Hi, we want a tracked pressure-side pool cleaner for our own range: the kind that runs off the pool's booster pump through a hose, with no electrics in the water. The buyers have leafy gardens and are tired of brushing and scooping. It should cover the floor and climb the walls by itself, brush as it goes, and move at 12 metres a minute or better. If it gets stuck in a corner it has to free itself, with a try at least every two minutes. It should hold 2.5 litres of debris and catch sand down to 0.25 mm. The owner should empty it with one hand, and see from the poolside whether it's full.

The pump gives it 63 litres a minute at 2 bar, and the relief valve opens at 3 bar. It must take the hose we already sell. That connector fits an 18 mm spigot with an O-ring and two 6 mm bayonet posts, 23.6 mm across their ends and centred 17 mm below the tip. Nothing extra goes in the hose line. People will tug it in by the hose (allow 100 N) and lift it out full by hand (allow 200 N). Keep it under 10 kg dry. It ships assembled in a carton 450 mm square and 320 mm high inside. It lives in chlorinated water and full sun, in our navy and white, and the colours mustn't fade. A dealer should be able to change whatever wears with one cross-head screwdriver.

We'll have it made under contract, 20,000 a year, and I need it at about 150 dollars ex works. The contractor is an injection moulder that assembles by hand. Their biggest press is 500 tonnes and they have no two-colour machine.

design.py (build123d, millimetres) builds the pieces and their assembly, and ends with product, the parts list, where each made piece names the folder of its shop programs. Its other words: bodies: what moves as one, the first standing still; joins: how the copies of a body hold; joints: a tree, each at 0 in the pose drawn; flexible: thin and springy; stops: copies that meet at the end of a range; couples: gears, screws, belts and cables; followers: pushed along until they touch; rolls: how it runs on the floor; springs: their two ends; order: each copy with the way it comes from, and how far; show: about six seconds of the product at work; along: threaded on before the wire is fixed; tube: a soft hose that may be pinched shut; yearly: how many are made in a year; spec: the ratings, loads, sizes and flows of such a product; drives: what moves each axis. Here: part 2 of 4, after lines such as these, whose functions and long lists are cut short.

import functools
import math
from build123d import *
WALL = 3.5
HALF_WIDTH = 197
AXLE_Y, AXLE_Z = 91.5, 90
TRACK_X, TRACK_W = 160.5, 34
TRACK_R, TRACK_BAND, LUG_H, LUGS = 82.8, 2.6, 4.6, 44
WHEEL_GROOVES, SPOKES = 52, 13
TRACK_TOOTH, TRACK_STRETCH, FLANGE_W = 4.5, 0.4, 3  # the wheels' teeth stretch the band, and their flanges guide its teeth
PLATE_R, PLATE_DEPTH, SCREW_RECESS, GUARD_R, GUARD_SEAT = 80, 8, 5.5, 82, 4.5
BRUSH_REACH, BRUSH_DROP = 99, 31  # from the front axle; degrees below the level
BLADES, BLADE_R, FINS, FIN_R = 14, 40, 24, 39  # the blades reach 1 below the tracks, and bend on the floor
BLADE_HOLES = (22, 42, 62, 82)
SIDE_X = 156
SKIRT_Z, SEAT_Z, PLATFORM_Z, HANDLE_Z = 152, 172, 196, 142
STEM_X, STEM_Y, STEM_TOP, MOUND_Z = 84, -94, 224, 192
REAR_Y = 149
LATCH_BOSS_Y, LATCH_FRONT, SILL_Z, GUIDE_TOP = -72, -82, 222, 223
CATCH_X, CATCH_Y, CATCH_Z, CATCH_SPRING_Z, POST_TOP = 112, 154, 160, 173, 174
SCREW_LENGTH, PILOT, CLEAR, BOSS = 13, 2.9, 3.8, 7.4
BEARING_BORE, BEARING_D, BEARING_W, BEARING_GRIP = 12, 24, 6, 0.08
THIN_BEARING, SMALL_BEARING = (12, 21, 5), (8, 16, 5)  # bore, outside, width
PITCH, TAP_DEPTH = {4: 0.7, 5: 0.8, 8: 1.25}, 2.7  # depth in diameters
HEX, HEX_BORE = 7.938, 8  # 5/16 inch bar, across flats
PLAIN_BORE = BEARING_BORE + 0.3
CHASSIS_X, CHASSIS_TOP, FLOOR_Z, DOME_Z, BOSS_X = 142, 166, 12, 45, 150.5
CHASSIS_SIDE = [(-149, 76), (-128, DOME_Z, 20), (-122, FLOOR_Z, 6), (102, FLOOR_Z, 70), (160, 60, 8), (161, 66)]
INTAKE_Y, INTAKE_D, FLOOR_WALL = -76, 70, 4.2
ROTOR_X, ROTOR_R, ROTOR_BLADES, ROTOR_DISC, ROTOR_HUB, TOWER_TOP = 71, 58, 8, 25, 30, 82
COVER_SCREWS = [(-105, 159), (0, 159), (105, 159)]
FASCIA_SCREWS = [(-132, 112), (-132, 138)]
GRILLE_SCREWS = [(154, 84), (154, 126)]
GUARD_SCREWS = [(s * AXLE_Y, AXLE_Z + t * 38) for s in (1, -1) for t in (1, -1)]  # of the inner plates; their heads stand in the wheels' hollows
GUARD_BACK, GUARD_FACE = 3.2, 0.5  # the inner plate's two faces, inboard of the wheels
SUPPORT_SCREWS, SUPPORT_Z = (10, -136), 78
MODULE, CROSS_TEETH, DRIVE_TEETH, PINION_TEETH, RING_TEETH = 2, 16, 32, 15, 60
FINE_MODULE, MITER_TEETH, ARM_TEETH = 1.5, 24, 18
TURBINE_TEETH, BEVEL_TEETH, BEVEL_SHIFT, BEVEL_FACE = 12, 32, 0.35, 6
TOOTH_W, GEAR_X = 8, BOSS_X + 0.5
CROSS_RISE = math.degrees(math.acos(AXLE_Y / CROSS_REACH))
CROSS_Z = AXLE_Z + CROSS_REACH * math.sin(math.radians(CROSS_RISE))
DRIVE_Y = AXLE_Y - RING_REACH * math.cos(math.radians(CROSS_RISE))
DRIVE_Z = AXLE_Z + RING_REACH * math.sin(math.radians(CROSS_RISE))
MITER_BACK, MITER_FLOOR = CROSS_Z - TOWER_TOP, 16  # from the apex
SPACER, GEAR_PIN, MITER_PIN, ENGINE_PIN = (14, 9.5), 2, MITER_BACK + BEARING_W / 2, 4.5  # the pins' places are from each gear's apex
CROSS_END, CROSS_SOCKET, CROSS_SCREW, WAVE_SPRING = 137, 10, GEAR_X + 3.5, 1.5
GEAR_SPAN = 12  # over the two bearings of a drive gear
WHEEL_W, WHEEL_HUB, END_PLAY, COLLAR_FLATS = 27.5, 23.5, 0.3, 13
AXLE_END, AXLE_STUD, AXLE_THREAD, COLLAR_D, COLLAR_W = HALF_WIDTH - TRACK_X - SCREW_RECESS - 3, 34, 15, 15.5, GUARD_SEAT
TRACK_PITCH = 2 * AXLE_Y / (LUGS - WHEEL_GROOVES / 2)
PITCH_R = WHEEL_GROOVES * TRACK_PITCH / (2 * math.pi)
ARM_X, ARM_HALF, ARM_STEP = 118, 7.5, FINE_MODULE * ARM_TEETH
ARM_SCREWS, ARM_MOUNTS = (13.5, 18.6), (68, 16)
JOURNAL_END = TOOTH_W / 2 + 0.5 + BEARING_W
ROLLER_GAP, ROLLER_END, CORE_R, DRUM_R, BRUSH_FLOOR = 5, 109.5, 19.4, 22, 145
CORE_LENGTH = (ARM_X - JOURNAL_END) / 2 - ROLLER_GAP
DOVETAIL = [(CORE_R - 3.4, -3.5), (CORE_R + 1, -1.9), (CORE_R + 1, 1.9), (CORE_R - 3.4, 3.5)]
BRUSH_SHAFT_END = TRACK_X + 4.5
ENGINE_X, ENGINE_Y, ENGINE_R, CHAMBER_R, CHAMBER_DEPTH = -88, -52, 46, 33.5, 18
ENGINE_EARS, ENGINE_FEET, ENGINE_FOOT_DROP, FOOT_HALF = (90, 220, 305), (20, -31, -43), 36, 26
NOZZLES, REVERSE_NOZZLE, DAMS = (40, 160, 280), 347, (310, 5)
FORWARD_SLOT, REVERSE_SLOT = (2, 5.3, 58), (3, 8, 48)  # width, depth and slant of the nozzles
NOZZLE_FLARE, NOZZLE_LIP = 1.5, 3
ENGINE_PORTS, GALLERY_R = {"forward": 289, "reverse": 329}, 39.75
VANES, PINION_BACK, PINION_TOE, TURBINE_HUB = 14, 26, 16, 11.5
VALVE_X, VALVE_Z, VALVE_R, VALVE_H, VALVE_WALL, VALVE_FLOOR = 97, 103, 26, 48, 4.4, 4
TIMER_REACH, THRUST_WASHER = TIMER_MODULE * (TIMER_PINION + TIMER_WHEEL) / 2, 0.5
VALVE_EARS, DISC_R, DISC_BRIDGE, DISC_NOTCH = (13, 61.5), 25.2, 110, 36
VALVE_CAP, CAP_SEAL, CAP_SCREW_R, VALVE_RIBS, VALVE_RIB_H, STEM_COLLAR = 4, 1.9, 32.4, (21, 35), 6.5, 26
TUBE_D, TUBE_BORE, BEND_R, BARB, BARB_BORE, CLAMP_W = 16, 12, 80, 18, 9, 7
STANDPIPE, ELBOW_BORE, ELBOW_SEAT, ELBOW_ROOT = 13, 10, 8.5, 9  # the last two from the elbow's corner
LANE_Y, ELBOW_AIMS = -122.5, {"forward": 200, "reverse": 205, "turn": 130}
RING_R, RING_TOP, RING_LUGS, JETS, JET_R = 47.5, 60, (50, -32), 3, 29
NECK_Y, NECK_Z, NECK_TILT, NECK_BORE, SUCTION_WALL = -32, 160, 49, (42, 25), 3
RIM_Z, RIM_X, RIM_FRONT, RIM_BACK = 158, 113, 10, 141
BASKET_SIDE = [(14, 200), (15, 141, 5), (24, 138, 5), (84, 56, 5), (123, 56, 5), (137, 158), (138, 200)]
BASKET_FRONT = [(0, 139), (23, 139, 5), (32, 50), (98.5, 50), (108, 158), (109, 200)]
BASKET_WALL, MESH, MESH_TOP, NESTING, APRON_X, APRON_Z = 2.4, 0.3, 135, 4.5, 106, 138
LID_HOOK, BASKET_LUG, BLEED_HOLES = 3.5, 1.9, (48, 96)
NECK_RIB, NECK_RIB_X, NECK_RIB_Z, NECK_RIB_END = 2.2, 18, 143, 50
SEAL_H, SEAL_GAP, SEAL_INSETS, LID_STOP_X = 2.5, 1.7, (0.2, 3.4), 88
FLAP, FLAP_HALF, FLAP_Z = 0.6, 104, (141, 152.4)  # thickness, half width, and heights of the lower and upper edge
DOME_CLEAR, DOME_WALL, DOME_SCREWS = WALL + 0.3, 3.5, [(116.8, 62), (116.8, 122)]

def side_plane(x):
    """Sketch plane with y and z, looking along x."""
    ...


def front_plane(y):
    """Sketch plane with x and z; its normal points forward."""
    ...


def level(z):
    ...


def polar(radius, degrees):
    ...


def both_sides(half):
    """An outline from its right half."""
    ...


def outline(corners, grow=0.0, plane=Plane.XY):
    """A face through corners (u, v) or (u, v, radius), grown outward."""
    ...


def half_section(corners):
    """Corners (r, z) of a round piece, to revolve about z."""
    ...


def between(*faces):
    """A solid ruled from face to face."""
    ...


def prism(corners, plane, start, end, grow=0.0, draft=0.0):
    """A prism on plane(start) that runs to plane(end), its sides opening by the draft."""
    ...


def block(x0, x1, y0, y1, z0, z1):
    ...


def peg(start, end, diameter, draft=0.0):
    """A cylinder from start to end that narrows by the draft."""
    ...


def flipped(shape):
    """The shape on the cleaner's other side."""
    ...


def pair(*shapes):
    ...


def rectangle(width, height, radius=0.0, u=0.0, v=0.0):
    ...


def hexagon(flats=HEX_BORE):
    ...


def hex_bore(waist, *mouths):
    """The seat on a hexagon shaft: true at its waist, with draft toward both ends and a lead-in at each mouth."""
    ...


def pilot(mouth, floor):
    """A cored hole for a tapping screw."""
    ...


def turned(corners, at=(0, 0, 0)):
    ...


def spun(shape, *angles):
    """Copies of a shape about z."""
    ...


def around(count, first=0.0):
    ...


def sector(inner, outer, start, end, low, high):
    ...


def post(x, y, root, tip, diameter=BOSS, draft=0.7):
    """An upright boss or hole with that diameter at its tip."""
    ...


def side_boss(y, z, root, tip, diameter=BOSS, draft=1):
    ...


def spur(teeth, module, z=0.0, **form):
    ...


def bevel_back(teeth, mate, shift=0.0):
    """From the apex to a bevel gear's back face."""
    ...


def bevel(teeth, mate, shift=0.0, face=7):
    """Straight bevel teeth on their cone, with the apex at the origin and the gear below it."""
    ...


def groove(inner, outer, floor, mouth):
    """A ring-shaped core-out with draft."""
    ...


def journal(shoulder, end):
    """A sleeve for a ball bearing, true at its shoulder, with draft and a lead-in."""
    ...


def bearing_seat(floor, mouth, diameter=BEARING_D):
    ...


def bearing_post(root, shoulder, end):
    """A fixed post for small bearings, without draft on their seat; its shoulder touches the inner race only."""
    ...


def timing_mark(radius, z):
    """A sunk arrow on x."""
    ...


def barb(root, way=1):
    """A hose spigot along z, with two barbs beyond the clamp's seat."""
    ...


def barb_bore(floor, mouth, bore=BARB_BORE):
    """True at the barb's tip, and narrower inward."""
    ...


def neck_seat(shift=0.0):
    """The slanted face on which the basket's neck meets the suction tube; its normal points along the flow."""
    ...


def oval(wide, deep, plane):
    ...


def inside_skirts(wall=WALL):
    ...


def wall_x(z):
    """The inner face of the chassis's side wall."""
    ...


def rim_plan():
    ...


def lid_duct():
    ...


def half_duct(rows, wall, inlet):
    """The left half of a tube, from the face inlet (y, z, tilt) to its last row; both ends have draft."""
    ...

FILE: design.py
def make_lid_tube_left():
    return half_duct(lid_duct(), 2, (RIM_FRONT + DOME_WALL + 0.7, 197, 90.8))


def make_lid_tube_right():
    with BuildPart() as half:
        add(flipped(make_lid_tube_left()))
    return half.part


@functools.cache
def basket_body(grow=0.0):
    """Two pockets with a saddle between them."""
    return prism(BASKET_SIDE, side_plane, -130, 130, grow) & prism(both_sides(BASKET_FRONT), front_plane, 0, 150, grow)


def side_panes(reach=120):
    panes = [[(93, 64, 3), (118, 64, 3), (127, 132, 3), (93, 132, 3)], [(69, 89, 3), (86, 66, 2), (86, 132, 3), (69, 132, 3)], [(42, 126, 2), (62, 99, 2), (62, 132, 3), (42, 132, 2)]]
    return [prism(p, side_plane, 90, reach) for p in panes]


def rear_panes(reach=150):
    return pair(*(prism([(a, 64, 3), (b, 64, 3), (b + 3 * (b > 80), 130, 3), (a - 3 * (a < 50), 130, 3)], front_plane, 115, reach) for a, b in ((39, 62), (68, 91))))


def lower_panes():
    """Panes of the slope, the floor and the inner sides."""
    slope = prism([(37, 31, 3), (96, 31, 3), (92, 74, 3), (40, 74, 3)], level, 40, 136)
    floor = [prism(rectangle(76, 12.5, 2, 53, y), level, 40, 128, 0, -0.55) for y in (96, 112)]
    return pair(slope, *floor)


def basket(grow, top):
    """A basket's frame: the shell less its panes."""
    shell = (basket_body(grow) - basket_body(grow - BASKET_WALL)) & block(-130, 130, 0, 150, 0, top)
    return shell - [*pair(*side_panes()), *rear_panes(), *lower_panes()]


def lid_tab_windows(reach=150):
    return pair(block(48.5, 61.5, RIM_BACK, reach, RIM_Z + 0.3, RIM_Z + 4.1))


def make_coarse_basket():
    with BuildPart() as coarse:
        add(basket(0, RIM_Z))
        add(prism(rim_plan(), level, RIM_Z - 3, RIM_Z) - basket_body(-1))
        # The neck is the basket's handle; two ribs carry its gussets through the front wall and onto the saddle
        knee = prism([(RIM_FRONT, 140), (NECK_RIB_END, 140), (RIM_FRONT + 8, RIM_Z - 1), (RIM_FRONT, RIM_Z - 1)], side_plane, 0, 30) & basket_body(-1)
        add(pair(prism(rectangle(NECK_RIB, 6, 0, NECK_RIB_X, RIM_FRONT + 3), level, RIM_Z - 3, NECK_RIB_Z, 0, -0.55),
                 prism(rectangle(NECK_RIB, NECK_RIB_END, 0, NECK_RIB_X, NECK_RIB_END / 2), level, 140, RIM_Z, 0, -0.55) & knee))
        # Bumpers that meet the grille before the front latch can slip off, tabs and stops for the lid, posts for the rear latches, lugs for the fine basket
        bumper = prism([(RIM_BACK - 1, RIM_Z - 3), (REAR_Y - 3, RIM_Z - 3), (REAR_Y + 0.1, RIM_Z - 1), (REAR_Y + 0.1, RIM_Z), (RIM_BACK - 1, RIM_Z)], side_plane, 43, 67)
        add(pair(bumper, prism(rectangle(23.6, 2.2, 0, 55, RIM_BACK + 1.4), level, RIM_Z + 9, RIM_Z - 1, 0, 0.6)))
        add(lid_tab_windows(), mode=Mode.SUBTRACT)
        add(pair(block(LID_STOP_X - 8, LID_STOP_X + 8, RIM_FRONT - 2.4, RIM_FRONT + 1, RIM_Z - 3, RIM_Z),
                 prism(rectangle(15.4, 1.9, 0, LID_STOP_X, RIM_FRONT - 1.2), level, RIM_Z + 5, RIM_Z - 1, 0, 0.6)))
        add(pair(block(CATCH_X - 12, CATCH_X + 1, RIM_BACK - 8, 146.2, RIM_Z - 3, RIM_Z) - basket_body(-1),
                 prism(rectangle(12, 2.4, 0, CATCH_X - 5.5, 144.8), level, POST_TOP, RIM_Z - 1, 0, 0.6)))
        add(pair(prism([(RIM_X - 1, RIM_Z - 3), (RIM_X + 0.1, RIM_Z - 3), (RIM_X + BASKET_LUG, RIM_Z - 0.6), (RIM_X + BASKET_LUG, RIM_Z), (RIM_X - 1, RIM_Z)], front_plane, 86, 98)))
    return coarse.part


def fine_tab_window(reach=120):
    return block(RIM_X, reach, 85.5, 98.5, RIM_Z - 3, RIM_Z + 0.1)


def rib_slots():
    """For the coarse basket's two ribs."""
    return pair(prism(rectangle(NECK_RIB + 0.3, 6, 0, NECK_RIB_X, RIM_FRONT + 3), level, NECK_RIB_Z - 0.4, RIM_Z, 0, 3))


def bypass_holes(reach=150):
    return [peg((14 * k, 130, 146), (14 * k, reach, 146), 6) for k in range(-7, 8)]


def make_fine_basket():
    top = RIM_Z - 3
    with BuildPart() as fine:
        add(basket(NESTING, top))
        add(prism(rim_plan(), level, top - 2.5, top, 2.2) - basket_body(NESTING - 1))
        # Apron over the cross shaft's tunnel, notched for the neck
        add(prism([(11.5, top), (-4, top, 12), (-10, APRON_Z), (-7.6, APRON_Z), (-2.4, top - 2.5, 9.5), (11.5, top - 2.5)], side_plane, -APRON_X, APRON_X))
        add(block(-48, 48, -20, RIM_FRONT, 130, top + 1), mode=Mode.SUBTRACT)
        add(pair(prism(rectangle(1.5, 22, 0, RIM_X + 1, 92), level, RIM_Z + 6, top - 1, 0, 0.6)))
        add([*pair(fine_tab_window()), *rib_slots(), *bypass_holes()], mode=Mode.SUBTRACT)
    return fine.part


def make_bypass_flap():
    """Hangs over the fine basket's bypass holes, welded on above them; it opens when the mesh clogs."""
    with BuildPart() as flap:
        add((basket_body(NESTING + FLAP) & block(-FLAP_HALF, FLAP_HALF, 130, 150, *FLAP_Z)) - basket_body(NESTING))
    return flap.part


def mesh(grow):
    with BuildPart() as liner:
        add(basket_body(grow - BASKET_WALL) - basket_body(grow - BASKET_WALL - MESH))
        add(block(-130, 130, 0, 150, MESH_TOP, 300), mode=Mode.SUBTRACT)
        add(block(-130, 0, 0, 150, 0, 300), mode=Mode.SUBTRACT)
    return liner.part


def make_coarse_mesh_left():
    return mesh(0)


def make_fine_mesh_left():
    return mesh(NESTING)


def make_coarse_mesh_right():
    with BuildPart() as liner:
        add(flipped(mesh(0)))
    return liner.part


def make_fine_mesh_right():
    with BuildPart() as liner:
        add(flipped(mesh(NESTING)))
    return liner.part


def make_rim_seal():
    """Self-adhesive sponge under the dome's rim; about 50 N squeeze it by a third."""
    with BuildPart() as seal:
        extrude(outline(rim_plan(), -SEAL_INSETS[0]), SEAL_H)
        extrude(outline(rim_plan(), -SEAL_INSETS[1]), SEAL_H, mode=Mode.SUBTRACT)
    return seal.part


def neck_flange():
    return prism(both_sides([(47, RIM_Z - 3), (47, 215, 20), (30, 236, 20)]), front_plane, RIM_FRONT - 2.5, RIM_FRONT)


def make_neck():
    """Neck and clip are moulded apart from the basket and welded to it."""
    wide, deep = NECK_BORE
    with BuildPart() as neck:
        add(between(oval(wide + 2, deep + 2, neck_seat(0.3)), oval(wide + 2.9, deep + 2.9, neck_seat(90))))
        # Pad and cheeks for the clip
        add([between(*(outline(rectangle(w + g, h + g, 0, u, v), 0, neck_seat(s)) for s, g in ((2, 0), (90, 1.8))))
             for w, h, u, v in ((18, 1.6, 0, -deep - 2), (1.8, 9, 23, -deep - 2.5), (1.8, 9, -23, -deep - 2.5))])
        # Gussets to the flange
        add(pair(between(*(outline(rectangle(w, h, 0, 33, -17.2 - h / 2), 0, neck_seat(s)) for s, w, h in ((14, 1.4, 0.6), (90, 2.9, 10))))))
        add(block(-60, 60, RIM_FRONT - 1, 100, 100, 300) + block(-60, 60, -100, -52.6, 100, 300), mode=Mode.SUBTRACT)
        add(neck_flange())
        # Gussets under the tube, which are welded to the basket's ribs
        gusset = between(*(outline(rectangle(NECK_RIB + g, 22, 0, NECK_RIB_X, deep + 7), 0, neck_seat(s)) for s, g in ((1, -0.5), (41, 0.4))))
        heel = RIM_FRONT + (RIM_Z - 3 - NECK_RIB_Z) * math.tan(math.radians(0.55))
        add(pair(gusset & prism([(-60, NECK_RIB_Z), (heel, NECK_RIB_Z), (RIM_FRONT, RIM_Z - 3), (RIM_FRONT, 200), (-60, 200)], side_plane, 0, 30)))
        add(between(oval(wide, deep, neck_seat(-0.1)), oval(wide - 0.9, deep - 0.9, neck_seat(92))), mode=Mode.SUBTRACT)
    return neck.part


def clip_slot(reach=-53):
    return prism(rectangle(6, 11, 3, 0, 194), front_plane, -49.2, reach)


def make_lid_clip():
    """A ribbed leaf on the neck whose barb lies on the sill of the lid."""
    a, b = (neck_seat().from_local_coords((0, -NECK_BORE[1] - 2.8 - (s - 2) * 0.9 / 88, s)) for s in (5, 19))
    leaf = [(a.Y, a.Z), (b.Y, b.Z), (b.Y - 1.3, b.Z + 1.5), (-48.6, 186.6), (-49.4, 187), (-49.4, 203, 10), (-47.7, 212, 10), (-47.7, 214.5), (-49.7, 214.5),
            (-49.7, 212, 10), (-51.6, 203, 10), (-51.6, 185.5)]
    tongue = [(-49.6, 213), (-47.8, 213), (-47.8, SILL_Z + 5), (-49.2, SILL_Z + 5), (-51.4, SILL_Z + 1), (-51.4, SILL_Z + 0.1), (-49.6, SILL_Z + 0.1)]
    with BuildPart() as clip:
        add([prism(shape, side_plane, 0, s * half, 0, -0.55) for shape, half in ((leaf, 21), (tongue, 8)) for s in (1, -1)])
        ribs = [(-51.2 + 0.55 * k, 202.5 + 3 * k) for k in range(4)]
        add([peg((0, y, z), (s * 18, y, z), 1.8, 0.6) for y, z in ribs for s in (1, -1)])
        add(clip_slot(), mode=Mode.SUBTRACT)
    return clip.part


# ---------------------------------------------------------------- chassis, built where it stands
def brush_line(along, across=0.0):
    """y and z of a point of the brush arm, from the roller's axis toward the front axle."""
    a, b = polar(along - BRUSH_REACH, BRUSH_DROP), polar(across, BRUSH_DROP + 90)
    return -AXLE_Y + a[0] + b[0], AXLE_Z + a[1] + b[1]


def arm_mounts():
    return [brush_line(ARM_MOUNTS[0], s * ARM_MOUNTS[1]) for s in (1, -1)]


def tub():
    """Side view of the floor, open above."""
    return [(-156, 86.3), *CHASSIS_SIDE[1:-1], (162, 72), (200, 200), (-200, 200)]


def rotor_dome(grow=0.0):
    """The recess of a rotor, on the left."""
    r = ROTOR_R + 2 + grow
    return turned([(0, FLOOR_Z - 1), (r + 0.6, FLOOR_Z - 1), (r, DOME_Z - 3 + grow, 4 + grow), (0, DOME_Z - 3 + grow)], (ROTOR_X, 0, 0))


def on_wall(y, z):
    """z of the place runs along x."""
    return Plane.YZ.shift_origin((0, y, z)).location


def cross_seat(side):
    return BOSS_X - BEARING_W - WAVE_SPRING * (side > 0)


def side_holes(side, reach=170):
    """Holes and bearing seats of a wall. The left seat of the cross shaft is deeper by the wave spring."""
    through = lambda y, z, d: peg((130, y, z), (reach, y, z), d)
    blind = lambda y, z, end: peg((end, y, z), (reach, y, z), PILOT - 0.3, -0.55)
    brush, (_, thin, width) = brush_line(2 * ARM_STEP), THIN_BEARING
    holes = [*(through(s * AXLE_Y, AXLE_Z, 8.2) for s in (1, -1)), through(0, CROSS_Z, 19), through(*brush, thin - 3),
             on_wall(0, CROSS_Z) * bearing_seat(cross_seat(side), BOSS_X), on_wall(*brush) * bearing_seat(BOSS_X - width, BOSS_X, thin),
             *(through(y, z, CLEAR) for y, z in GRILLE_SCREWS + arm_mounts()),
             *(blind(y, z, CHASSIS_X - 0.5) for y, z in COVER_SCREWS + FASCIA_SCREWS + GUARD_SCREWS), *(blind(s * DRIVE_Y, DRIVE_Z, CHASSIS_X) for s in (1, -1))]
    return holes if side > 0 else [flipped(hole) for hole in holes]


def valve_ears():
    return [(VALVE_X + s * VALVE_EARS[0], STEM_Y + VALVE_EARS[1]) for s in (1, -1)]


def engine_feet():
    half, *rows = ENGINE_FEET
    return [(ENGINE_X + s * half, y) for s in (1, -1) for y in rows]


def arm_slots():
    return pair(prism(rectangle(2 * ARM_HALF + 1, 40, 0, ARM_X, -140), level, 42, 80, 0, 0.6))


def drains():
    return [(s * x, y) for s in (1, -1) for x, y in ((70, -104), (100, -96), (48, 84), (94, 84))]

def make_chassis():
    front_top, rear_top = CHASSIS_SIDE[0], CHASSIS_SIDE[-1]
    with BuildPart() as chassis:
        # Floor with its sloping ends, and the side walls
        add(prism([*CHASSIS_SIDE, (160, SKIRT_Z - 1), (147, SKIRT_Z - 1), (147, CHASSIS_TOP), (-140, CHASSIS_TOP, 5), (-142, front_top[1])], side_plane, -CHASSIS_X, CHASSIS_X))
        between_walls = prism(both_sides([(wall_x(0), 0), (wall_x(200), 200)]), front_plane, -200, 200)
        room = prism(tub(), side_plane, -150, 150, -FLOOR_WALL) + block(-150, 150, -200, -100, front_top[1], 200) + block(-150, 150, 100, 200, rear_top[1], 200)
        add(between_walls & room, mode=Mode.SUBTRACT)
        # Rotor recesses with their bearing towers, and the intake
        above_floor = block(-150, 150, -200, 200, FLOOR_Z, DOME_Z)
        add(pair(rotor_dome(3.2) & above_floor, post(ROTOR_X, 0, DOME_Z - 1, TOWER_TOP, BEARING_D + 4.6, 0.55)))
        add(post(0, INTAKE_Y, FLOOR_Z + 1, DOME_Z, INTAKE_D + 5.4, 0.55))
        add(turned([(0, FLOOR_Z), (INTAKE_D / 2 + 3.5, FLOOR_Z), (INTAKE_D / 2 + 0.3, FLOOR_Z + 3.5, 4), (INTAKE_D / 2, DOME_Z), (0, DOME_Z)], (0, INTAKE_Y, 0)), mode=Mode.SUBTRACT)
        add(pair(rotor_dome()), mode=Mode.SUBTRACT)
        add(pair(post(ROTOR_X, 0, DOME_Z, TOWER_TOP - BEARING_W, 21, 0.55), Pos(ROTOR_X, 0) * bearing_seat(TOWER_TOP - BEARING_W, TOWER_TOP),
                 Pos(ROTOR_X, 0) * bearing_seat(DOME_Z - 3 + BEARING_W, DOME_Z - 3)), mode=Mode.SUBTRACT)
        # Bosses for the engine, the jet ring, the valve and the roller's centre support
        short = [*((x, y, CROSS_Z - ENGINE_FOOT_DROP) for x, y in engine_feet()), *((s * RING_LUGS[0], RING_LUGS[1], RING_TOP - 3) for s in (1, -1))]
        add([post(x, y, DOME_Z - 1, top) for x, y, top in short])
        # Ribs tie the engine's bosses together; its foot goes against two stops, which set the depth of the bevel mesh
        seat, (half, rear_row, front_row) = CROSS_Z - ENGINE_FOOT_DROP, ENGINE_FEET
        ties = [(2 * half, 2, ENGINE_X, rear_row, seat - 0.5), *((2, 12, ENGINE_X + s * half, (rear_row + front_row) / 2, seat - 0.5) for s in (1, -1)),
                (7, 2, ENGINE_X - FOOT_HALF + 1, rear_row - 2, seat - 0.5), (2, 7, ENGINE_X, rear_row + 3.5, seat - 0.5),
                (2.4, 9, ENGINE_X - FOOT_HALF - 1.3, rear_row - 2, seat + 2.5), (20, 2.4, ENGINE_X, 1.3 - PINION_BACK, seat + 2.5)]
        add([prism(rectangle(w, h, 0, u, v), level, top, DOME_Z - 1, 0, 0.55) for w, h, u, v, top in ties])
        add([pilot((x, y, top), (x, y, DOME_Z)) for x, y, top in short], mode=Mode.SUBTRACT)
        add([post(x, y, DOME_Z - 2, VALVE_Z, 8.4, 1.2) for x, y in valve_ears()])
        add([hole for x, y in valve_ears() for hole in (pilot((x, y, VALVE_Z), (x, y, VALVE_Z - 12)), post(x, y, DOME_Z - 4, VALVE_Z - 14.5, 4.2, 1.2))], mode=Mode.SUBTRACT)
        add(pair(post(*SUPPORT_SCREWS, DOME_Z, SUPPORT_Z) & prism(tub(), side_plane, -150, 150, -1.6)))
        add(pair(pilot((*SUPPORT_SCREWS, SUPPORT_Z), (*SUPPORT_SCREWS, SUPPORT_Z - 14))), mode=Mode.SUBTRACT)
        # Rest under the valve, for the push that seats the hose connector
        add(prism(rectangle(2.6, 14, 0, VALVE_X + 15, STEM_Y + VALVE_RIBS[0] - 4), level, VALVE_Z - VALVE_RIB_H, FLOOR_Z + 1, 0, 0.55))
        # Floor ribs
        ribs = [prism(rectangle(w, h, 0, u, v), level, top, FLOOR_Z + 1, 0, 0.6) for w, h, u, v, top in
                [(2 * CHASSIS_X - 5, 2.6, 0, 74, 40), *((2.6, 60, s * x, 103, 40) for s in (1, -1) for x in (25, 72, 115)), *((103, 2.6, s * 88, INTAKE_Y - 6, 40) for s in (1, -1))]]
        add([rib & prism(tub(), side_plane, -150, 150, -1.6) for rib in ribs])
        # Drain holes, and slots for the brush arms
        add([peg((x, y, FLOOR_Z), (x, y, FLOOR_Z + 7), 8, 1) for x, y in drains()], mode=Mode.SUBTRACT)
        add(arm_slots(), mode=Mode.SUBTRACT)
        # Outer bosses: axles, gear posts, bearings, and screws of the covers and inner plates
        root, bosses = CHASSIS_X - 0.5, []
        for s in (1, -1):
            bosses.append(side_boss(s * AXLE_Y, AXLE_Z, root, TRACK_X - GUARD_SEAT, COLLAR_D))
            bosses += [on_wall(s * AXLE_Y, AXLE_Z) * rib for rib in
                       spun(between(outline(rectangle(17, 2.6, 0, 13, 0), 0, level(root)), outline(rectangle(3, 2, 0, 6, 0), 0, level(TRACK_X - GUARD_SEAT - 0.5))), *around(4, 45 - s * CROSS_RISE))]
            bosses.append(on_wall(s * DRIVE_Y, DRIVE_Z) * bearing_post(root, GEAR_X, GEAR_X + GEAR_SPAN + END_PLAY))
        bosses += [side_boss(0, CROSS_Z, root, BOSS_X, BEARING_D + 5.4), side_boss(*brush_line(2 * ARM_STEP), CHASSIS_X, BOSS_X, THIN_BEARING[1] + 4.6)]
        bosses += [side_boss(y, z, root, SIDE_X) & inside_skirts() for y, z in COVER_SCREWS] + [side_boss(y, z, root, SIDE_X - WALL - 0.05) for y, z in FASCIA_SCREWS]
        bosses += [side_boss(y, z, root, TRACK_X - GUARD_BACK) for y, z in GUARD_SCREWS]
        bosses += [prism(rectangle(w, h, 0, u, v), side_plane, BOSS_X - 1, root, 0, 1) for w, h, u, v in
                   [(235, 2.4, 0, 30), (260, 2.4, 10, 128), *((2.4, 98, y, 79) for y in (-64, -27, 27, 64))]]
        add(pair(*bosses))
        add([*side_holes(1), *side_holes(-1)], mode=Mode.SUBTRACT)
    return chassis.part


# ---------------------------------------------------------------- track modules; round pieces are built about z, which points outboard
def on_loop(distance):
    """The place on the track's inner face at that distance from the top middle, with y pointing outward."""
    straight = 2 * AXLE_Y
    turns, rest = divmod(distance + AXLE_Y, straight + math.pi * PITCH_R)
    angle = math.degrees(max(rest - straight, 0) / PITCH_R)
    return Location((0, 0, 0), 180 * turns) * Location((min(rest - AXLE_Y, AXLE_Y), 0, 0), -angle) * Location((0, TRACK_R, 0))


def make_track():
    top, step = TRACK_BAND + LUG_H, TRACK_W * 0.62
    lug = lambda height, z: outline([(-4.6, 1), (4.6, 1), (1.5, height, 0.8), (-1.5, height, 0.8)], 0, level(z))
    with BuildPart() as track:
        with BuildSketch():
            SlotCenterToCenter(2 * AXLE_Y, 2 * (TRACK_R + TRACK_BAND))
            SlotCenterToCenter(2 * AXLE_Y, 2 * TRACK_R, mode=Mode.SUBTRACT)
        extrude(amount=TRACK_W)
        # Lugs, which step down toward the outer edge, and the inner teeth
        tread = between(lug(top, 0), lug(top, step), lug(top - 1.4, step + 2), lug(top - 2.4, TRACK_W))
        add([on_loop((2 * k + 1) * TRACK_PITCH) * tread for k in range(LUGS)])
        tooth = prism(both_sides([(1.4, -TRACK_TOOTH), (2.6, 0.5)]), level, 0, WHEEL_W - FLANGE_W - END_PLAY)
        add([on_loop(k * TRACK_PITCH) * tooth for k in range(2 * LUGS)])
        # Gate pads
        add([on_loop((LUGS * k / 2 - 0.3) * TRACK_PITCH) * block(-2.5, 2.5, 1, TRACK_BAND + 2.2, 14, 18) for k in range(4)])
    return track.part


def make_wheel():
    """The track's teeth run between its flange and the inner plate."""
    ring, rim, web = MODULE * RING_TEETH / 2 + 5, TRACK_R - TRACK_TOOTH - 0.3, TOOTH_W + 1
    hub, flange, tip = BEARING_D / 2 + 2.4, WHEEL_W - FLANGE_W, TRACK_R + TRACK_STRETCH
    with BuildPart() as wheel:
        revolve(half_section([(11, 0), (11, BEARING_W), (11.2, WHEEL_HUB - BEARING_W), (11.2, WHEEL_HUB), (hub, WHEEL_HUB), (hub + 0.2, web + 3.7), (ring, web + 3.7, 3.5), (ring + 0.2, 3.8),
                              (rim - 3.35, 3.8), (rim - 3.1, WHEEL_W), (tip - 1, WHEEL_W), (tip, flange + 1), (tip, flange), (rim, flange), (rim - 0.25, 0), (ring - 2.1, 0),
                              (ring - 2.1, web), (hub + 0.2, web), (hub, 0)]), Axis.Z)
        add([bearing_seat(BEARING_W, 0), bearing_seat(WHEEL_HUB - BEARING_W, WHEEL_HUB)], mode=Mode.SUBTRACT)
        # Ring gear
        add(turned([(50, 1), (ring - 1, 1), (ring - 1, web + 0.5), (50, web + 0.5)]) - Solid.extrude(spur(RING_TEETH, MODULE, 0.5, thin=-0.14, tip=1.2, root=0.72), (0, 0, web - 0.5)))
        # Teeth for the track, and spokes
        add(spun(prism([(rim - 1, -2.2), (tip - 0.05, -1.6), (tip - 0.05, 1.6), (rim - 1, 2.2)], level, flange, 0, 0, -0.55), *around(WHEEL_GROOVES)))
        for start, first in ((hub - 1, 180 / WHEEL_GROOVES), (36, 900 / WHEEL_GROOVES)):
            spoke = prism([(start, -1.2), (rim - 1.5, -1.2), (rim - 1.5, 1.2), (start, 1.2)], level, WHEEL_HUB - 0.5, 2, 0, 0.6)
            add(spun(spoke - peg((0, 0, 0), (0, 0, web + 1), 2 * ring - 2), *around(SPOKES, first)))
        add(timing_mark(rim + 1, WHEEL_W), mode=Mode.SUBTRACT)
    return wheel.part


def tapped_hole(thread):
    """Radius and depth of the corners of a blind M4 or M5 hole."""
    core, deep = (thread - PITCH[thread]) / 2, TAP_DEPTH * thread
    return [(0, 0), (thread / 2, 0), (thread / 2, deep), (core, deep), (core, deep + 2.5), (0, deep + 2.5 + 0.364 * core)]


def make_axle():
    """Stainless: M8 through the chassis, a collar whose flats lie in the inner plate, the seat of both bearings, and M5 for the side plate's screw."""
    r = BEARING_BORE / 2
    with BuildPart() as axle:
        revolve(half_section([(0, -AXLE_STUD), (3.2, -AXLE_STUD), (4, 0.8 - AXLE_STUD), (4, -COLLAR_W), (COLLAR_D / 2, -COLLAR_W), (COLLAR_D / 2, 0), (r, 0), (r, AXLE_END - 0.5),
                              (r - 0.5, AXLE_END), (0, AXLE_END)]), Axis.Z)
        revolve(half_section([(r, AXLE_END - depth) for r, depth in tapped_hole(5)]), Axis.Z, mode=Mode.SUBTRACT)
        add(pair(block(COLLAR_FLATS / 2, COLLAR_D, -COLLAR_D, COLLAR_D, -COLLAR_W, 0)), mode=Mode.SUBTRACT)
    return axle.part


def plate_body(wall=0.0):
    """The side plate with its face on z = 0, or the room behind it."""
    shape = rectangle(2 * (AXLE_Y + PLATE_R), 2 * PLATE_R, PLATE_R)
    steps = [(0, -PLATE_DEPTH), (-0.15, -2.6), (-1, -1.2), (-4.5, 0)] if not wall else [(-0.75 * wall, -PLATE_DEPTH - 10), (-0.75 * wall - 0.3, -wall - 1), (-4.5, -wall)]
    return between(*(outline(shape, grow, level(z)) for grow, z in steps))


def finger_recess(grow=0.0):
    return between(outline(both_sides([(41, 75.2, 0.6), (25, 62, 34)]), grow, level(0.5 - grow)), outline(both_sides([(29, 74.6, 0.6), (19, 66.5, 26)]), grow, level(-11 - grow)))


def screw_recess(x, stretch, grow=0.0):
    return prism(rectangle(19 + stretch, 19, 9.5, x, 0), level, -SCREW_RECESS - grow, 0.5 - grow, grow - 0.2, 1.5)


def make_side_plate():
    """x points to the rear. The front axle locates it; the rear one stands in a slot."""
    sides = lambda shape: [shape, shape.mirror(Plane.XZ)]
    screws = ((-AXLE_Y, 0), (AXLE_Y, 1.6))
    scoop = Plane((0, 43, -1.5), x_dir=(1, 0, 0), z_dir=(0, -0.045, 1))
    slot = lambda x, more, diameter: rectangle(diameter + more, diameter, diameter / 2, x, 0)
    shape = both_sides([(103, 38), (75, 11, 90), (55, 0, 35)])
    with BuildPart() as plate:
        add(plate_body() - plate_body(4.3))
        add([*sides(finger_recess(2.6)), *(screw_recess(x, more, 3) for x, more in screws)])
        add([prism(slot(x, more, 15.6), level, TRACK_X + WHEEL_HUB + END_PLAY - HALF_WIDTH, -SCREW_RECESS - 2, 0, 0.7) for x, more in screws])
        # Ribs
        add([prism(rectangle(w, h, 0, u, v), level, -PLATE_DEPTH + 0.5, -3, 0, 1) for w, h, u, v in
             [(2 * AXLE_Y - 23, 1.8, 0, 0), *((1.8, 154, s * 48, 0) for s in (1, -1)), *((1.8, 66, s * AXLE_Y, t * 44.5) for s in (1, -1) for t in (1, -1)), *((65, 1.8, s * (AXLE_Y + 45), 0) for s in (1, -1))]])
        add([*sides(finger_recess()), *(screw_recess(x, more) for x, more in screws)], mode=Mode.SUBTRACT)
        add(sides(between(outline(shape, 0, scoop), outline(shape, 3.5, scoop.offset(2)))), mode=Mode.SUBTRACT)
        for x, more in screws:
            add([prism(slot(x, more, 5.5), level, -20, 0), prism(slot(x, more, BEARING_BORE + 0.1), level, -SCREW_RECESS - 3, -20, 0, 0.55)], mode=Mode.SUBTRACT)
    return plate.part


def make_inner_plate():
    """Covers the wheels' inner faces and guides the track's teeth. It lifts off over the axles, the gears and the brush pinion."""
    inner, outer = -GUARD_BACK, -GUARD_FACE
    holes = [(*brush_line(2 * ARM_STEP), MODULE * (PINION_TEETH + 2) + 2), *((y, z, 8) for y, z in FASCIA_SCREWS + GRILLE_SCREWS + COVER_SCREWS[:2] + arm_mounts()),
             *((y, z, CLEAR) for y, z in GUARD_SCREWS[:2])]
    with BuildPart() as plate:
        with BuildSketch(level(inner)):
            SlotCenterToCenter(2 * AXLE_Y, 2 * GUARD_R)
            with Locations((0, DRIVE_Z - AXLE_Z)):
                SlotCenterToCenter(2 * DRIVE_Y, MODULE * (DRIVE_TEETH + 2) + 1.6, mode=Mode.SUBTRACT)
            for y, z, diameter in holes:
                with Locations((y, z - AXLE_Z), (-y, z - AXLE_Z)):
                    Circle(diameter / 2, mode=Mode.SUBTRACT)
        extrude(amount=outer - inner)
        for x in (-AXLE_Y, AXLE_Y):
            add(peg((x, 0, -GUARD_SEAT), (x, 0, inner), 19.6))
            add([peg((x, 0, -COLLAR_W), (x, 0, 0), COLLAR_D + 0.3) & prism(rectangle(COLLAR_FLATS + 0.2, 20, 0, x, 0), level, -COLLAR_W, 0)], mode=Mode.SUBTRACT)
    return plate.part


# ---------------------------------------------------------------- gears and shafts
def make_drive_gear():
    """Takes the cross shaft's pinion and drives a wheel's ring; it runs on two ball bearings."""
    _, outside, width = SMALL_BEARING
    with BuildPart() as gear:
        extrude(spur(DRIVE_TEETH, MODULE), TOOTH_W, (0, 0, 1))
        extrude(spur(PINION_TEETH, MODULE, TOOTH_W), TOOTH_W, (0, 0, 1))
        add(groove(outside / 2 + 2.4, MODULE * DRIVE_TEETH / 2 - 5, TOOTH_W - 3, 0), mode=Mode.SUBTRACT)
        add([bearing_seat(width, 0, outside), bearing_seat(GEAR_SPAN - width, GEAR_SPAN, outside), peg((0, 0, 0), (0, 0, GEAR_SPAN), outside - 2),
             post(0, 0, 2 * TOOTH_W, GEAR_SPAN, 19.2)], mode=Mode.SUBTRACT)
        add(timing_mark(11.4, 2 * TOOTH_W), mode=Mode.SUBTRACT)
    return gear.part


def make_cross_pinion():
    """z = 0 is the face of its teeth toward the chassis. Its journal passes through the bearing, and ends in a socket for the cross shaft."""
    floor, end, head = CROSS_END - GEAR_X, CROSS_END - CROSS_SOCKET - GEAR_X, CROSS_SCREW - GEAR_X
    with BuildPart() as gear:
        extrude(spur(CROSS_TEETH, MODULE), TOOTH_W, (0, 0, 1))
        add([peg((0, 0, 0), (0, 0, -0.5), 15), journal(-0.5, end)])
        add([post(0, 0, TOOTH_W, head, 21.6), post(0, 0, head, floor, 4.4, 0.55), hex_bore(floor) & block(-7, 7, -7, 7, end, floor)], mode=Mode.SUBTRACT)
    return gear.part


def make_brush_pinion():
    """Runs in the front wheel's ring; z = 0 is the wheel's inner face."""
    shoulder = BOSS_X + 0.3 - TRACK_X
    with BuildPart() as gear:
        extrude(spur(PINION_TEETH, MODULE), TOOTH_W - 0.5, (0, 0, 1))
        add([post(0, 0, 0, shoulder, 14.4), journal(shoulder, CHASSIS_X - 4 - TRACK_X)])
        add([post(0, 0, TOOTH_W, BRUSH_SHAFT_END - TRACK_X, 19.6), groove(6.8, 9.7, 2.6, BRUSH_SHAFT_END - TRACK_X), hex_bore(0, CHASSIS_X - 4 - TRACK_X)], mode=Mode.SUBTRACT)
        add(timing_mark(11.4, TOOTH_W - 0.5), mode=Mode.SUBTRACT)
    return gear.part


def make_arm_gear():
    half = TOOTH_W / 2
    with BuildPart() as gear:
        extrude(spur(ARM_TEETH, FINE_MODULE, -half), TOOTH_W, (0, 0, 1))
        for s in (1, -1):
            add([peg((0, 0, 0), (0, 0, s * (half + 0.5)), 14), journal(s * half, s * JOURNAL_END)])
            add(groove(7, 9.4, s * 1.2, s * half), mode=Mode.SUBTRACT)
        add(hex_bore(0, JOURNAL_END, -JOURNAL_END), mode=Mode.SUBTRACT)
    return gear.part


def make_arm_idler():
    """Runs on a ball bearing."""
    half, (_, outside, width) = TOOTH_W / 2, SMALL_BEARING
    with BuildPart() as gear:
        extrude(spur(ARM_TEETH, FINE_MODULE, -half), TOOTH_W, (0, 0, 1))
        add([bearing_seat(width / 2, -half, outside), peg((0, 0, 0), (0, 0, half), outside - 2)], mode=Mode.SUBTRACT)
    return gear.part


def pin_hole(z):
    """For a spring pin, across the hexagon's flats."""
    return peg((0, -8, z), (0, 8, z), GEAR_PIN)


def make_miter_gear(drilled=True):
    with BuildPart() as gear:
        add(bevel(MITER_TEETH, MITER_TEETH))
        add([post(0, 0, -18, -MITER_BACK, 14.6), journal(-MITER_BACK, -MITER_BACK - BEARING_W)])
        revolve(half_section([(0, -MITER_FLOOR), (9.6, -MITER_FLOOR), (11.8, -13.8), (11.8, -5), (0, -5)]), Axis.Z, mode=Mode.SUBTRACT)
        revolve(half_section([(7.4, -18.8), (12.8, -18.8), (14.8, -21), (7.4, -21)]), Axis.Z, mode=Mode.SUBTRACT)
        add(hex_bore(-bevel_back(MITER_TEETH, MITER_TEETH), -MITER_BACK - BEARING_W, -MITER_FLOOR), mode=Mode.SUBTRACT)
        if drilled:
            add(pin_hole(-MITER_PIN), mode=Mode.SUBTRACT)
    return gear.part


def make_engine_gear(drilled=True):
    back = bevel_back(BEVEL_TEETH, TURBINE_TEETH, -BEVEL_SHIFT)
    with BuildPart() as gear:
        add(spun(bevel(BEVEL_TEETH, TURBINE_TEETH, -BEVEL_SHIFT, BEVEL_FACE), 180 / BEVEL_TEETH))
        add(peg((0, 0, 3 - back), (0, 0, -5), 32, -8), mode=Mode.SUBTRACT)
        add(post(0, 0, 2 - back, -1, 13.2))
        add(hex_bore(-back, -1), mode=Mode.SUBTRACT)
        if drilled:
            add(pin_hole(-ENGINE_PIN), mode=Mode.SUBTRACT)
    return gear.part


def make_engine_pinion():
    back = bevel_back(TURBINE_TEETH, BEVEL_TEETH, BEVEL_SHIFT)
    with BuildPart() as gear:
        add(bevel(TURBINE_TEETH, BEVEL_TEETH, BEVEL_SHIFT, BEVEL_FACE))
        add([post(0, 0, -back, -PINION_BACK, 14.6), journal(-PINION_BACK, -PINION_BACK - BEARING_W), post(0, 0, -20, -PINION_TOE, 11.7)])
        add(hex_bore(-back, -PINION_BACK - BEARING_W), mode=Mode.SUBTRACT)
    return gear.part


def hex_shaft(length, thread=4):
    """Stainless hexagon bar about z, tapped at both ends."""
    with BuildPart() as shaft:
        extrude(outline(hexagon(HEX), 0, level(-length / 2)), length, (0, 0, 1))
        for s in (1, -1):
            end = length / 2
            revolve(half_section([(r, s * (end - depth)) for r, depth in tapped_hole(thread)]), Axis.Z, mode=Mode.SUBTRACT)
            revolve(half_section([(3.8, s * end), (5, s * end), (5, s * (end - 1.2))]), Axis.Z, mode=Mode.SUBTRACT)
    return shaft.part


SHAFTS = {  # length, thread
    "cross": (2 * CROSS_END, 4),
    "rotor": (CROSS_Z - MITER_FLOOR - ROTOR_HUB, 4),
    "turbine": (-ENGINE_Y - PINION_TOE + TURBINE_HUB, 4),
    "brush": (BRUSH_SHAFT_END - ARM_X + JOURNAL_END, 4),
    "roller": (2 * BRUSH_FLOOR, 5),
}
CROSS_PINS = (ROTOR_X - MITER_PIN, MITER_PIN - ROTOR_X, ENGINE_X - ENGINE_PIN)


def make_cross_shaft():
    """Carries its three bevel gears on spring pins, and drops in between the chassis's walls."""
    with BuildPart() as shaft:
        add(hex_shaft(*SHAFTS["cross"]))
        add([pin_hole(z) for z in CROSS_PINS], mode=Mode.SUBTRACT)
    return shaft.part


def make_rotor_spindle():
    return hex_shaft(*SHAFTS["rotor"])


def make_turbine_shaft():
    return hex_shaft(*SHAFTS["turbine"])


def make_brush_shaft():
    return hex_shaft(*SHAFTS["brush"])


def make_roller_shaft():
    return hex_shaft(*SHAFTS["roller"])


def sleeve(outer, bore, length):
    with BuildPart() as tube:
        with BuildSketch():
            Circle(outer / 2)
            Circle(bore / 2, mode=Mode.SUBTRACT)
        extrude(amount=length)
    return tube.part


def make_rotor_spacer():
    return sleeve(*SPACER, TOWER_TOP - DOME_Z + 3 - 2 * BEARING_W)


def make_rotor():
    """Downforce rotor; z = 0 is the floor. Its blades are low, for the engine's sake."""
    top, shoulder = ROTOR_DISC + 2.8, DOME_Z - 3
    blade = prism(rectangle(ROTOR_R - 11, 1.9, 0, (ROTOR_R + 10) / 2, 0), level, FLOOR_Z, top - 2, 0, 0.6)
    with BuildPart() as rotor:
        revolve(half_section([(0, ROTOR_HUB), (9.8, ROTOR_HUB), (10, ROTOR_DISC), (ROTOR_R, ROTOR_DISC), (ROTOR_R, top), (12.6, top), (12.4, ROTOR_HUB + 3), (7.5, ROTOR_HUB + 3),
                              (7.4, shoulder), (0, shoulder)]), Axis.Z)
        add(journal(shoulder, shoulder + BEARING_W))
        add(spun(blade & turned([(10.8, ROTOR_DISC + 1), (30, FLOOR_Z + 1, 20), (ROTOR_R - 1.4, FLOOR_Z + 1, 8), (ROTOR_R - 1, top), (10.8, top)]), *around(ROTOR_BLADES)))
        add(hex_bore(ROTOR_HUB + 1.5, shoulder + BEARING_W), mode=Mode.SUBTRACT)
    return rotor.part


# ---------------------------------------------------------------- brush unit; z points outboard
def arm_plan():
    """x runs from the roller's axis toward the front axle."""
    half = [(-24, 24, 24), (13, 24, 12), (28, 18.4, 12), (56, 18.4, 8), (65, 21, 5), (73, 21, 5)]
    return [*half, *((x, -y, r) for x, y, r in reversed(half))]


def arm_screws():
    return [(x, s * y) for x, y in (ARM_SCREWS, ARM_MOUNTS) for s in (1, -1)]


def arm_shell():
    inside, boss = TOOTH_W / 2 + 0.7, JOURNAL_END + 1.6
    with BuildPart() as shell:
        add(prism(arm_plan(), level, 0, ARM_HALF, 0, -1))
        add(prism(arm_plan(), level, 0, inside, -2.4, -1), mode=Mode.SUBTRACT)
        add([post(x, y, inside + 0.5, 0, BOSS - 0.6) for x, y in arm_screws()])
        add(post(0, 0, inside, boss, BEARING_D + 4.6))
        add([bearing_seat(JOURNAL_END, inside), peg((0, 0, 0), (0, 0, boss), 20)], mode=Mode.SUBTRACT)
        add(peg((2 * ARM_STEP, 0, 0), (2 * ARM_STEP, 0, boss), PLAIN_BORE), mode=Mode.SUBTRACT)
    return shell.part


def make_brush_arm():
    with BuildPart() as arm:
        add(arm_shell())
        # Cored post for the idler's bearing
        half = SMALL_BEARING[2] / 2
        add(Pos(X=ARM_STEP) * bearing_post(ARM_HALF - 1, half, -half))
        add(post(ARM_STEP, 0, -half, TOOTH_W / 2 + 0.7, 3.6), mode=Mode.SUBTRACT)
        # Stand-offs to the chassis's wall, and collars round the screws' tips
        add([post(ARM_SCREWS[0], s * ARM_SCREWS[1], ARM_HALF - 1, ARM_HALF + 1, BOSS - 0.6) for s in (1, -1)])
        add([post(ARM_MOUNTS[0], s * ARM_MOUNTS[1], ARM_HALF - 1, wall_x(60) - ARM_X) for s in (1, -1)])
        add([peg((x, y, 6), (x, y, end), PILOT - 0.2, -0.55) for x, y in arm_screws() for end in (0, 25)], mode=Mode.SUBTRACT)
    return arm.part


def make_arm_cover():
    with BuildPart() as cover:
        add(arm_shell())
        add(turned([(3, 6), (3.1, SMALL_BEARING[2] / 2 + 0.1), (5.1, SMALL_BEARING[2] / 2 + 0.1), (5.2, 6)], (ARM_STEP, 0, 0)))  # keeps the idler's bearing on its post
        add([peg((x, y, 0), (x, y, 25), CLEAR) for x, y in arm_screws()], mode=Mode.SUBTRACT)
        add([post(x, y, ARM_HALF + 1, ARM_HALF - 2.6, 7) for x, y in arm_screws()], mode=Mode.SUBTRACT)
    return cover.part


def make_centre_support():
    """Built where it stands."""
    y, z = brush_line(0)
    x, screw_y = SUPPORT_SCREWS
    shape = [(y - DRUM_R, z + DRUM_R, DRUM_R), (y - DRUM_R, z - DRUM_R, DRUM_R), (-128, z - DRUM_R, 3), (-129, DOME_Z), (-150, SUPPORT_Z - 1.5), (-150, SUPPORT_Z),
             (screw_y + 5, SUPPORT_Z), (screw_y + 5, SUPPORT_Z + 2.6), (-153, SUPPORT_Z + 2.6, 3), (-170, z + DRUM_R, 8)]
    half = ROLLER_GAP - 1.5
    with BuildPart() as support:
        add(prism(shape, side_plane, -1.5, 1.5))
        for s in (1, -1):
            place = Plane((0, y, z), x_dir=(0, 1, 0), z_dir=(s, 0, 0)).location
            add([place * turned([(a, 0), (b, 0), (b - 0.1, half), (a + 0.1, half)]) for a, b in ((DRUM_R - 2.6, DRUM_R - 0.1), (5, 8.6))])
        flange = [(-153.6, SUPPORT_Z + 2.7, 2), (-170.6, z + DRUM_R), (-168.6, z + DRUM_R - 1.6), (-152, SUPPORT_Z), (screw_y, SUPPORT_Z), (screw_y, SUPPORT_Z + 2.7)]
        add(pair(prism(flange, side_plane, 0, ROLLER_GAP - 0.6, 0, -0.6)))
        add(pair(prism(rectangle(10, 2.8, 0, screw_y, SUPPORT_Z + 1.3), side_plane, 0, x + 5, 0, -0.55)))
        add(pair(prism(rectangle(14, CLEAR, CLEAR / 2, x + 7 - CLEAR / 2, screw_y), level, SUPPORT_Z - 1, SUPPORT_Z + 3)), mode=Mode.SUBTRACT)
        add(peg((-5, y, z), (5, y, z), PLAIN_BORE), mode=Mode.SUBTRACT)
    return support.part


def key_slots():
    return spun(prism(DOVETAIL, level, 0, CORE_LENGTH, 0, 0.55), 90, 270)


def make_roller_core():
    """Two of these cups, mouth to mouth, fill a roller half."""
    with BuildPart() as core:
        revolve(half_section([(0, 0), (CORE_R - 0.55, 0), (CORE_R, CORE_LENGTH), (CORE_R - 2.5, CORE_LENGTH), (CORE_R - 3, 3), (6.9, 3), (6.8, 10), (0, 10)]), Axis.Z)
        add(journal(0, -ROLLER_GAP))
        add(key_slots(), mode=Mode.SUBTRACT)
        add(hex_bore(1.5, -ROLLER_GAP, 10), mode=Mode.SUBTRACT)
    return core.part


def blade_slit(reach=DRUM_R + 1):
    return prism(rectangle(1.2, ROLLER_END - ROLLER_GAP, 0, 0, (ROLLER_END - ROLLER_GAP) / 2), front_plane, CORE_R - 3, reach, 0, 0.6)


def blade_holes(reach=DRUM_R + 4):
    """Rows of drain holes on both sides of the blade on x."""
    y = polar(DRUM_R, 180 / BLADES)[1]
    return [peg((CORE_R - 3, s * y, z), (reach, s * y, z), 3) for s in (1, -1) for z in BLADE_HOLES]


def make_roller_blades():
    """Slit along one of its dovetails, so that it peels off the cores for renewal."""
    length = ROLLER_END - ROLLER_GAP
    blade = [(DRUM_R + 0.5, -1, 3), (BLADE_R + 1, -0.6, 0), (BLADE_R + 1, 0.6, 0), (DRUM_R + 0.5, 1, 3)]
    star = [(*tuple(Vector(r, y).rotate(Axis.Z, a))[:2], blend) for a in around(BLADES) for r, y, blend in blade]
    with BuildPart() as blades:
        with BuildSketch():
            add(outline(star))
            Circle(CORE_R - 0.6, mode=Mode.SUBTRACT)
            add(spun(outline(DOVETAIL, -0.1) & Circle(CORE_R, mode=Mode.PRIVATE) - Circle(CORE_R - 2.9, mode=Mode.PRIVATE), 90, 270))
        extrude(amount=length)
        revolve(half_section([(0, 0), (DRUM_R + 3.5, 0), (BLADE_R, 3), (BLADE_R, length - 1), (DRUM_R + 3.5, length), (0, length)]), Axis.Z, mode=Mode.INTERSECT)
        add([blade_slit(), *(hole for row in blade_holes() for hole in spun(row, 0, 180))], mode=Mode.SUBTRACT)
    return blades.part


def make_brush_hub():
    """z = 0 is the floor under the screw's head. The rubber bonds to its polypropylene, and is keyed on by a ring and ribs."""
    inner = ARM_X + JOURNAL_END - BRUSH_FLOOR
    with BuildPart() as hub:
        revolve(half_section([(0, 0), (15, 0), (15.3, 7), (18.6, 7), (18.7, -0.5), (20, -0.7), (20, -2.3), (18.7, -2.5), (18.5, inner - 1.5), (16.2, inner - 1.5), (16, -3),
                              (6.9, -3), (6.7, inner), (0, inner)]), Axis.Z)
        add(spun(prism(rectangle(2.6, 2, 0, 18.5, 0), level, -1.5, inner + 2, 0, -0.6), *around(FINS // 2)))
        add(hex_bore(-1.5, inner), mode=Mode.SUBTRACT)
    return hub.part


def make_end_brush():
    inner, hoop, bead = ARM_X + JOURNAL_END - BRUSH_FLOOR - 1.5, -4, 1.5
    with BuildPart() as brush:
        revolve(half_section([(18, inner), (DRUM_R, inner), (DRUM_R, hoop - 1), (FIN_R - 7, hoop - 0.7), (FIN_R - 7, hoop + 0.7), (DRUM_R, hoop + 1), (DRUM_R, bead - 1.6), (DRUM_R + 1.6, bead, 0.8),
                              (DRUM_R, bead + 1.6), (DRUM_R, 8.5, 1.5), (16.5, 8.5), (16.5, 7), (18, 7)]), Axis.Z)
        fin = prism([(DRUM_R - 1, -11), (FIN_R, -10, 2), (FIN_R - 0.5, 3, 6), (FIN_R - 6, 8, 3), (DRUM_R + 3, 8, 1), (DRUM_R - 1, 6)], front_plane, -0.8, 0.8)
        add(spun(fin, *around(FINS)))
        add(make_brush_hub(), mode=Mode.SUBTRACT)
    return brush.part


# ---------------------------------------------------------------- engine; z points forward from the chamber's rear face
def engine_ears():
    return [polar(ENGINE_R + 3, a) for a in ENGINE_EARS]


def foot_holes(reach=ENGINE_FOOT_DROP + 1):
    return [peg((x - ENGINE_X, 3.1 - ENGINE_FOOT_DROP, ENGINE_Y - y), (x - ENGINE_X, -reach, ENGINE_Y - y), CLEAR) for x, y in engine_feet()]

def make_engine_housing():
    rear = -ENGINE_Y - PINION_BACK
    with BuildPart() as housing:
        revolve(half_section([(10.3, 0), (ENGINE_R, 0), (ENGINE_R, -3), (14.8, -3), (14.5, -rear), (10.9, -rear)]), Axis.Z)
        add([bearing_seat(-BEARING_W, 0), bearing_seat(BEARING_W - rear, -rear)], mode=Mode.SUBTRACT)
        add([peg((x, y, -3), (x, y, 0), 10) for x, y in engine_ears()])
        add([peg((x, y, -3), (x, y, 0), CLEAR) for x, y in engine_ears()], mode=Mode.SUBTRACT)
        # An exhaust opening after each nozzle
        add([sector(19, 31, a - 112, a - 70, -3, 0) for a in NOZZLES], mode=Mode.SUBTRACT)
        # Foot with four screw holes
        add(prism(rectangle(2 * FOOT_HALF, 3, 0, 0, 1.5 - ENGINE_FOOT_DROP), level, -3, -rear, 0, -0.5))
        add(prism(rectangle(2.2, 20, 0, 0, -23.5), level, -3, -rear + 2, 0, -0.5))
        add(foot_holes(), mode=Mode.SUBTRACT)
    return housing.part


def engine_nozzle(width, depth, slant):
    """A nozzle's round lip, and its slot, which narrows toward the turbine."""
    place, half = Pos(CHAMBER_R + 1.25, 0) * Rot(0, 0, slant), width / 2
    slot = [(-7, -half), (7, -half), (7, half + NOZZLE_FLARE), (0.8, half), (-7, half)]
    lip = [(-2, -half), (2.5, -half, 1.4), (2.5, -half - NOZZLE_LIP, 1.4), (-6, -half - NOZZLE_LIP)]
    return place * prism(lip, level, CHAMBER_DEPTH, 2, 0, 0.55), place * prism(slot, level, CHAMBER_DEPTH - depth, CHAMBER_DEPTH, 0, 1)


def make_nozzle_manifold():
    """A ring gallery round the turbine; two dams part the three forward nozzles from the reverse one."""
    inner, outer = CHAMBER_R + 2.5, ENGINE_R - 2.5
    with BuildPart() as manifold:
        revolve(half_section([(CHAMBER_R - 0.2, 0), (ENGINE_R + 0.2, 0), (ENGINE_R, CHAMBER_DEPTH), (outer, CHAMBER_DEPTH), (outer - 0.2, 2.5), (inner + 0.2, 2.5),
                              (inner, CHAMBER_DEPTH), (CHAMBER_R, CHAMBER_DEPTH)]), Axis.Z)
        add(spun(prism(rectangle(9.5, 2, 0, GALLERY_R, 0), level, CHAMBER_DEPTH, 2, 0, 0.6), *DAMS))
        add([post(x, y, 0, 12, 7.6) for x, y in engine_ears()])
        add([pilot((x, y, 0), (x, y, 12)) for x, y in engine_ears()], mode=Mode.SUBTRACT)
        for forward, reverse, mode in zip(engine_nozzle(*FORWARD_SLOT), engine_nozzle(*REVERSE_SLOT), (Mode.ADD, Mode.SUBTRACT)):
            add([*spun(forward, *NOZZLES), *spun(reverse.mirror(Plane.XZ), REVERSE_NOZZLE)], mode=mode)
    return manifold.part


def standpipe(x, y, floor, root, tip, bore=ELBOW_BORE):
    """A pipe along z for an elbow's cup, and its bore through the wall."""
    return post(x, y, root, tip, STANDPIPE, 0.55), peg((x, y, tip), (x, y, floor), bore + 0.4, 0.55)


def make_engine_cover():
    """Its two standpipes reach forward to the lanes in which the tubes pass the suction tube."""
    with BuildPart() as cover:
        revolve(half_section([(0, 0), (CHAMBER_R - 2, 0), (CHAMBER_R - 2, -0.8), (CHAMBER_R - 0.1, -0.8), (CHAMBER_R - 0.1, 0), (ENGINE_R + 1.2, 0), (ENGINE_R + 1.2, 3), (0, 3)]), Axis.Z)
        for angle in ENGINE_PORTS.values():
            pipe, bore = standpipe(*polar(GALLERY_R, angle), 0, 3, ENGINE_Y - CHAMBER_DEPTH - LANE_Y - ELBOW_SEAT)
            add(pipe)
            add(bore, mode=Mode.SUBTRACT)
    return cover.part


def elbow_bores(reach=0.0):
    """The bores of the cup and of the barb."""
    r = ELBOW_BORE / 2
    cup = turned([(0, -r), (3, -r), (r + 0.1, -2.5), (r + 0.25, ELBOW_SEAT), (STANDPIPE / 2 + 0.03, ELBOW_SEAT), (STANDPIPE / 2 + 0.08, ELBOW_SEAT + 4.5), (STANDPIPE / 2 + 0.08, ELBOW_SEAT + 4.6 + reach),
                  (0, ELBOW_SEAT + 4.6 + reach)])
    return cup, Rot(Y=90) * barb_bore(0, ELBOW_ROOT + BARB, ELBOW_BORE)


def make_hose_elbow():
    """Its cup, on z, is welded on a standpipe; its barb lies along x."""
    r, top = STANDPIPE / 2, ELBOW_SEAT + 4.5
    with BuildPart() as elbow:
        revolve(half_section([(0, -r - 0.3), (r + 0.4, -r - 0.3, 5), (r + 0.4, ELBOW_SEAT - 3), (r + 2.1, ELBOW_SEAT - 1), (r + 2.1, top - 0.1), (r, top), (0, top)]), Axis.Z)
        add([Rot(Y=90) * barb(ELBOW_ROOT), peg((0, 0, 0), (ELBOW_ROOT, 0, 0), TUBE_BORE + 1.2)])
        add(elbow_bores(), mode=Mode.SUBTRACT)
    return elbow.part


def make_turbine():
    with BuildPart() as turbine:
        revolve(half_section([(0, 0), (7.2, 0), (7.3, TURBINE_HUB - 2.5), (22, TURBINE_HUB - 2.5), (22, TURBINE_HUB), (0, TURBINE_HUB)]), Axis.Z)
        add(journal(0, -BEARING_W))
        vane = rectangle(16, 2.1, 0, CHAMBER_R - 9.2, 0)
        add(spun(prism(vane, level, TURBINE_HUB - 1, 1.5, 0, -0.6) + prism(vane, level, TURBINE_HUB - 1, CHAMBER_DEPTH - 1.5, 0, -0.6), *around(VANES)))
        add(hex_bore(TURBINE_HUB - 1, -BEARING_W), mode=Mode.SUBTRACT)
    return turbine.part


# ---------------------------------------------------------------- back-up valve; the origin lies under the timer's main pin
def valve_plan():
    return rectangle(2 * VALVE_R, 2 * VALVE_R + TIMER_REACH, VALVE_R, 0, TIMER_REACH / 2)


def lane_z(line):
    """The height of a tube, which is that of its port on the engine; the steering tube shares the reverse tube's."""
    return CROSS_Z + polar(GALLERY_R, ENGINE_PORTS.get(line, ENGINE_PORTS["reverse"]))[1]


def cap_places():
    """Places on the chamber's middle line; x of each points to one of the cap's screws."""
    return [Location((0, y, 0), 90 + s * angle) for s in (1, -1) for y, angle in ((0, 135), (TIMER_REACH / 2, 90), (TIMER_REACH, 45))]


def cap_screws():
    return [tuple((place * Pos(X=CAP_SCREW_R)).position)[:2] for place in cap_places()]


def cap_lugs(root, tip):
    r = BOSS / 2
    lug = prism([(VALVE_R + 2, -r), (CAP_SCREW_R + r, -r, r), (CAP_SCREW_R + r, r, r), (VALVE_R + 2, r)], level, tip, root, 0, 0.55)
    return [place * lug for place in cap_places()]
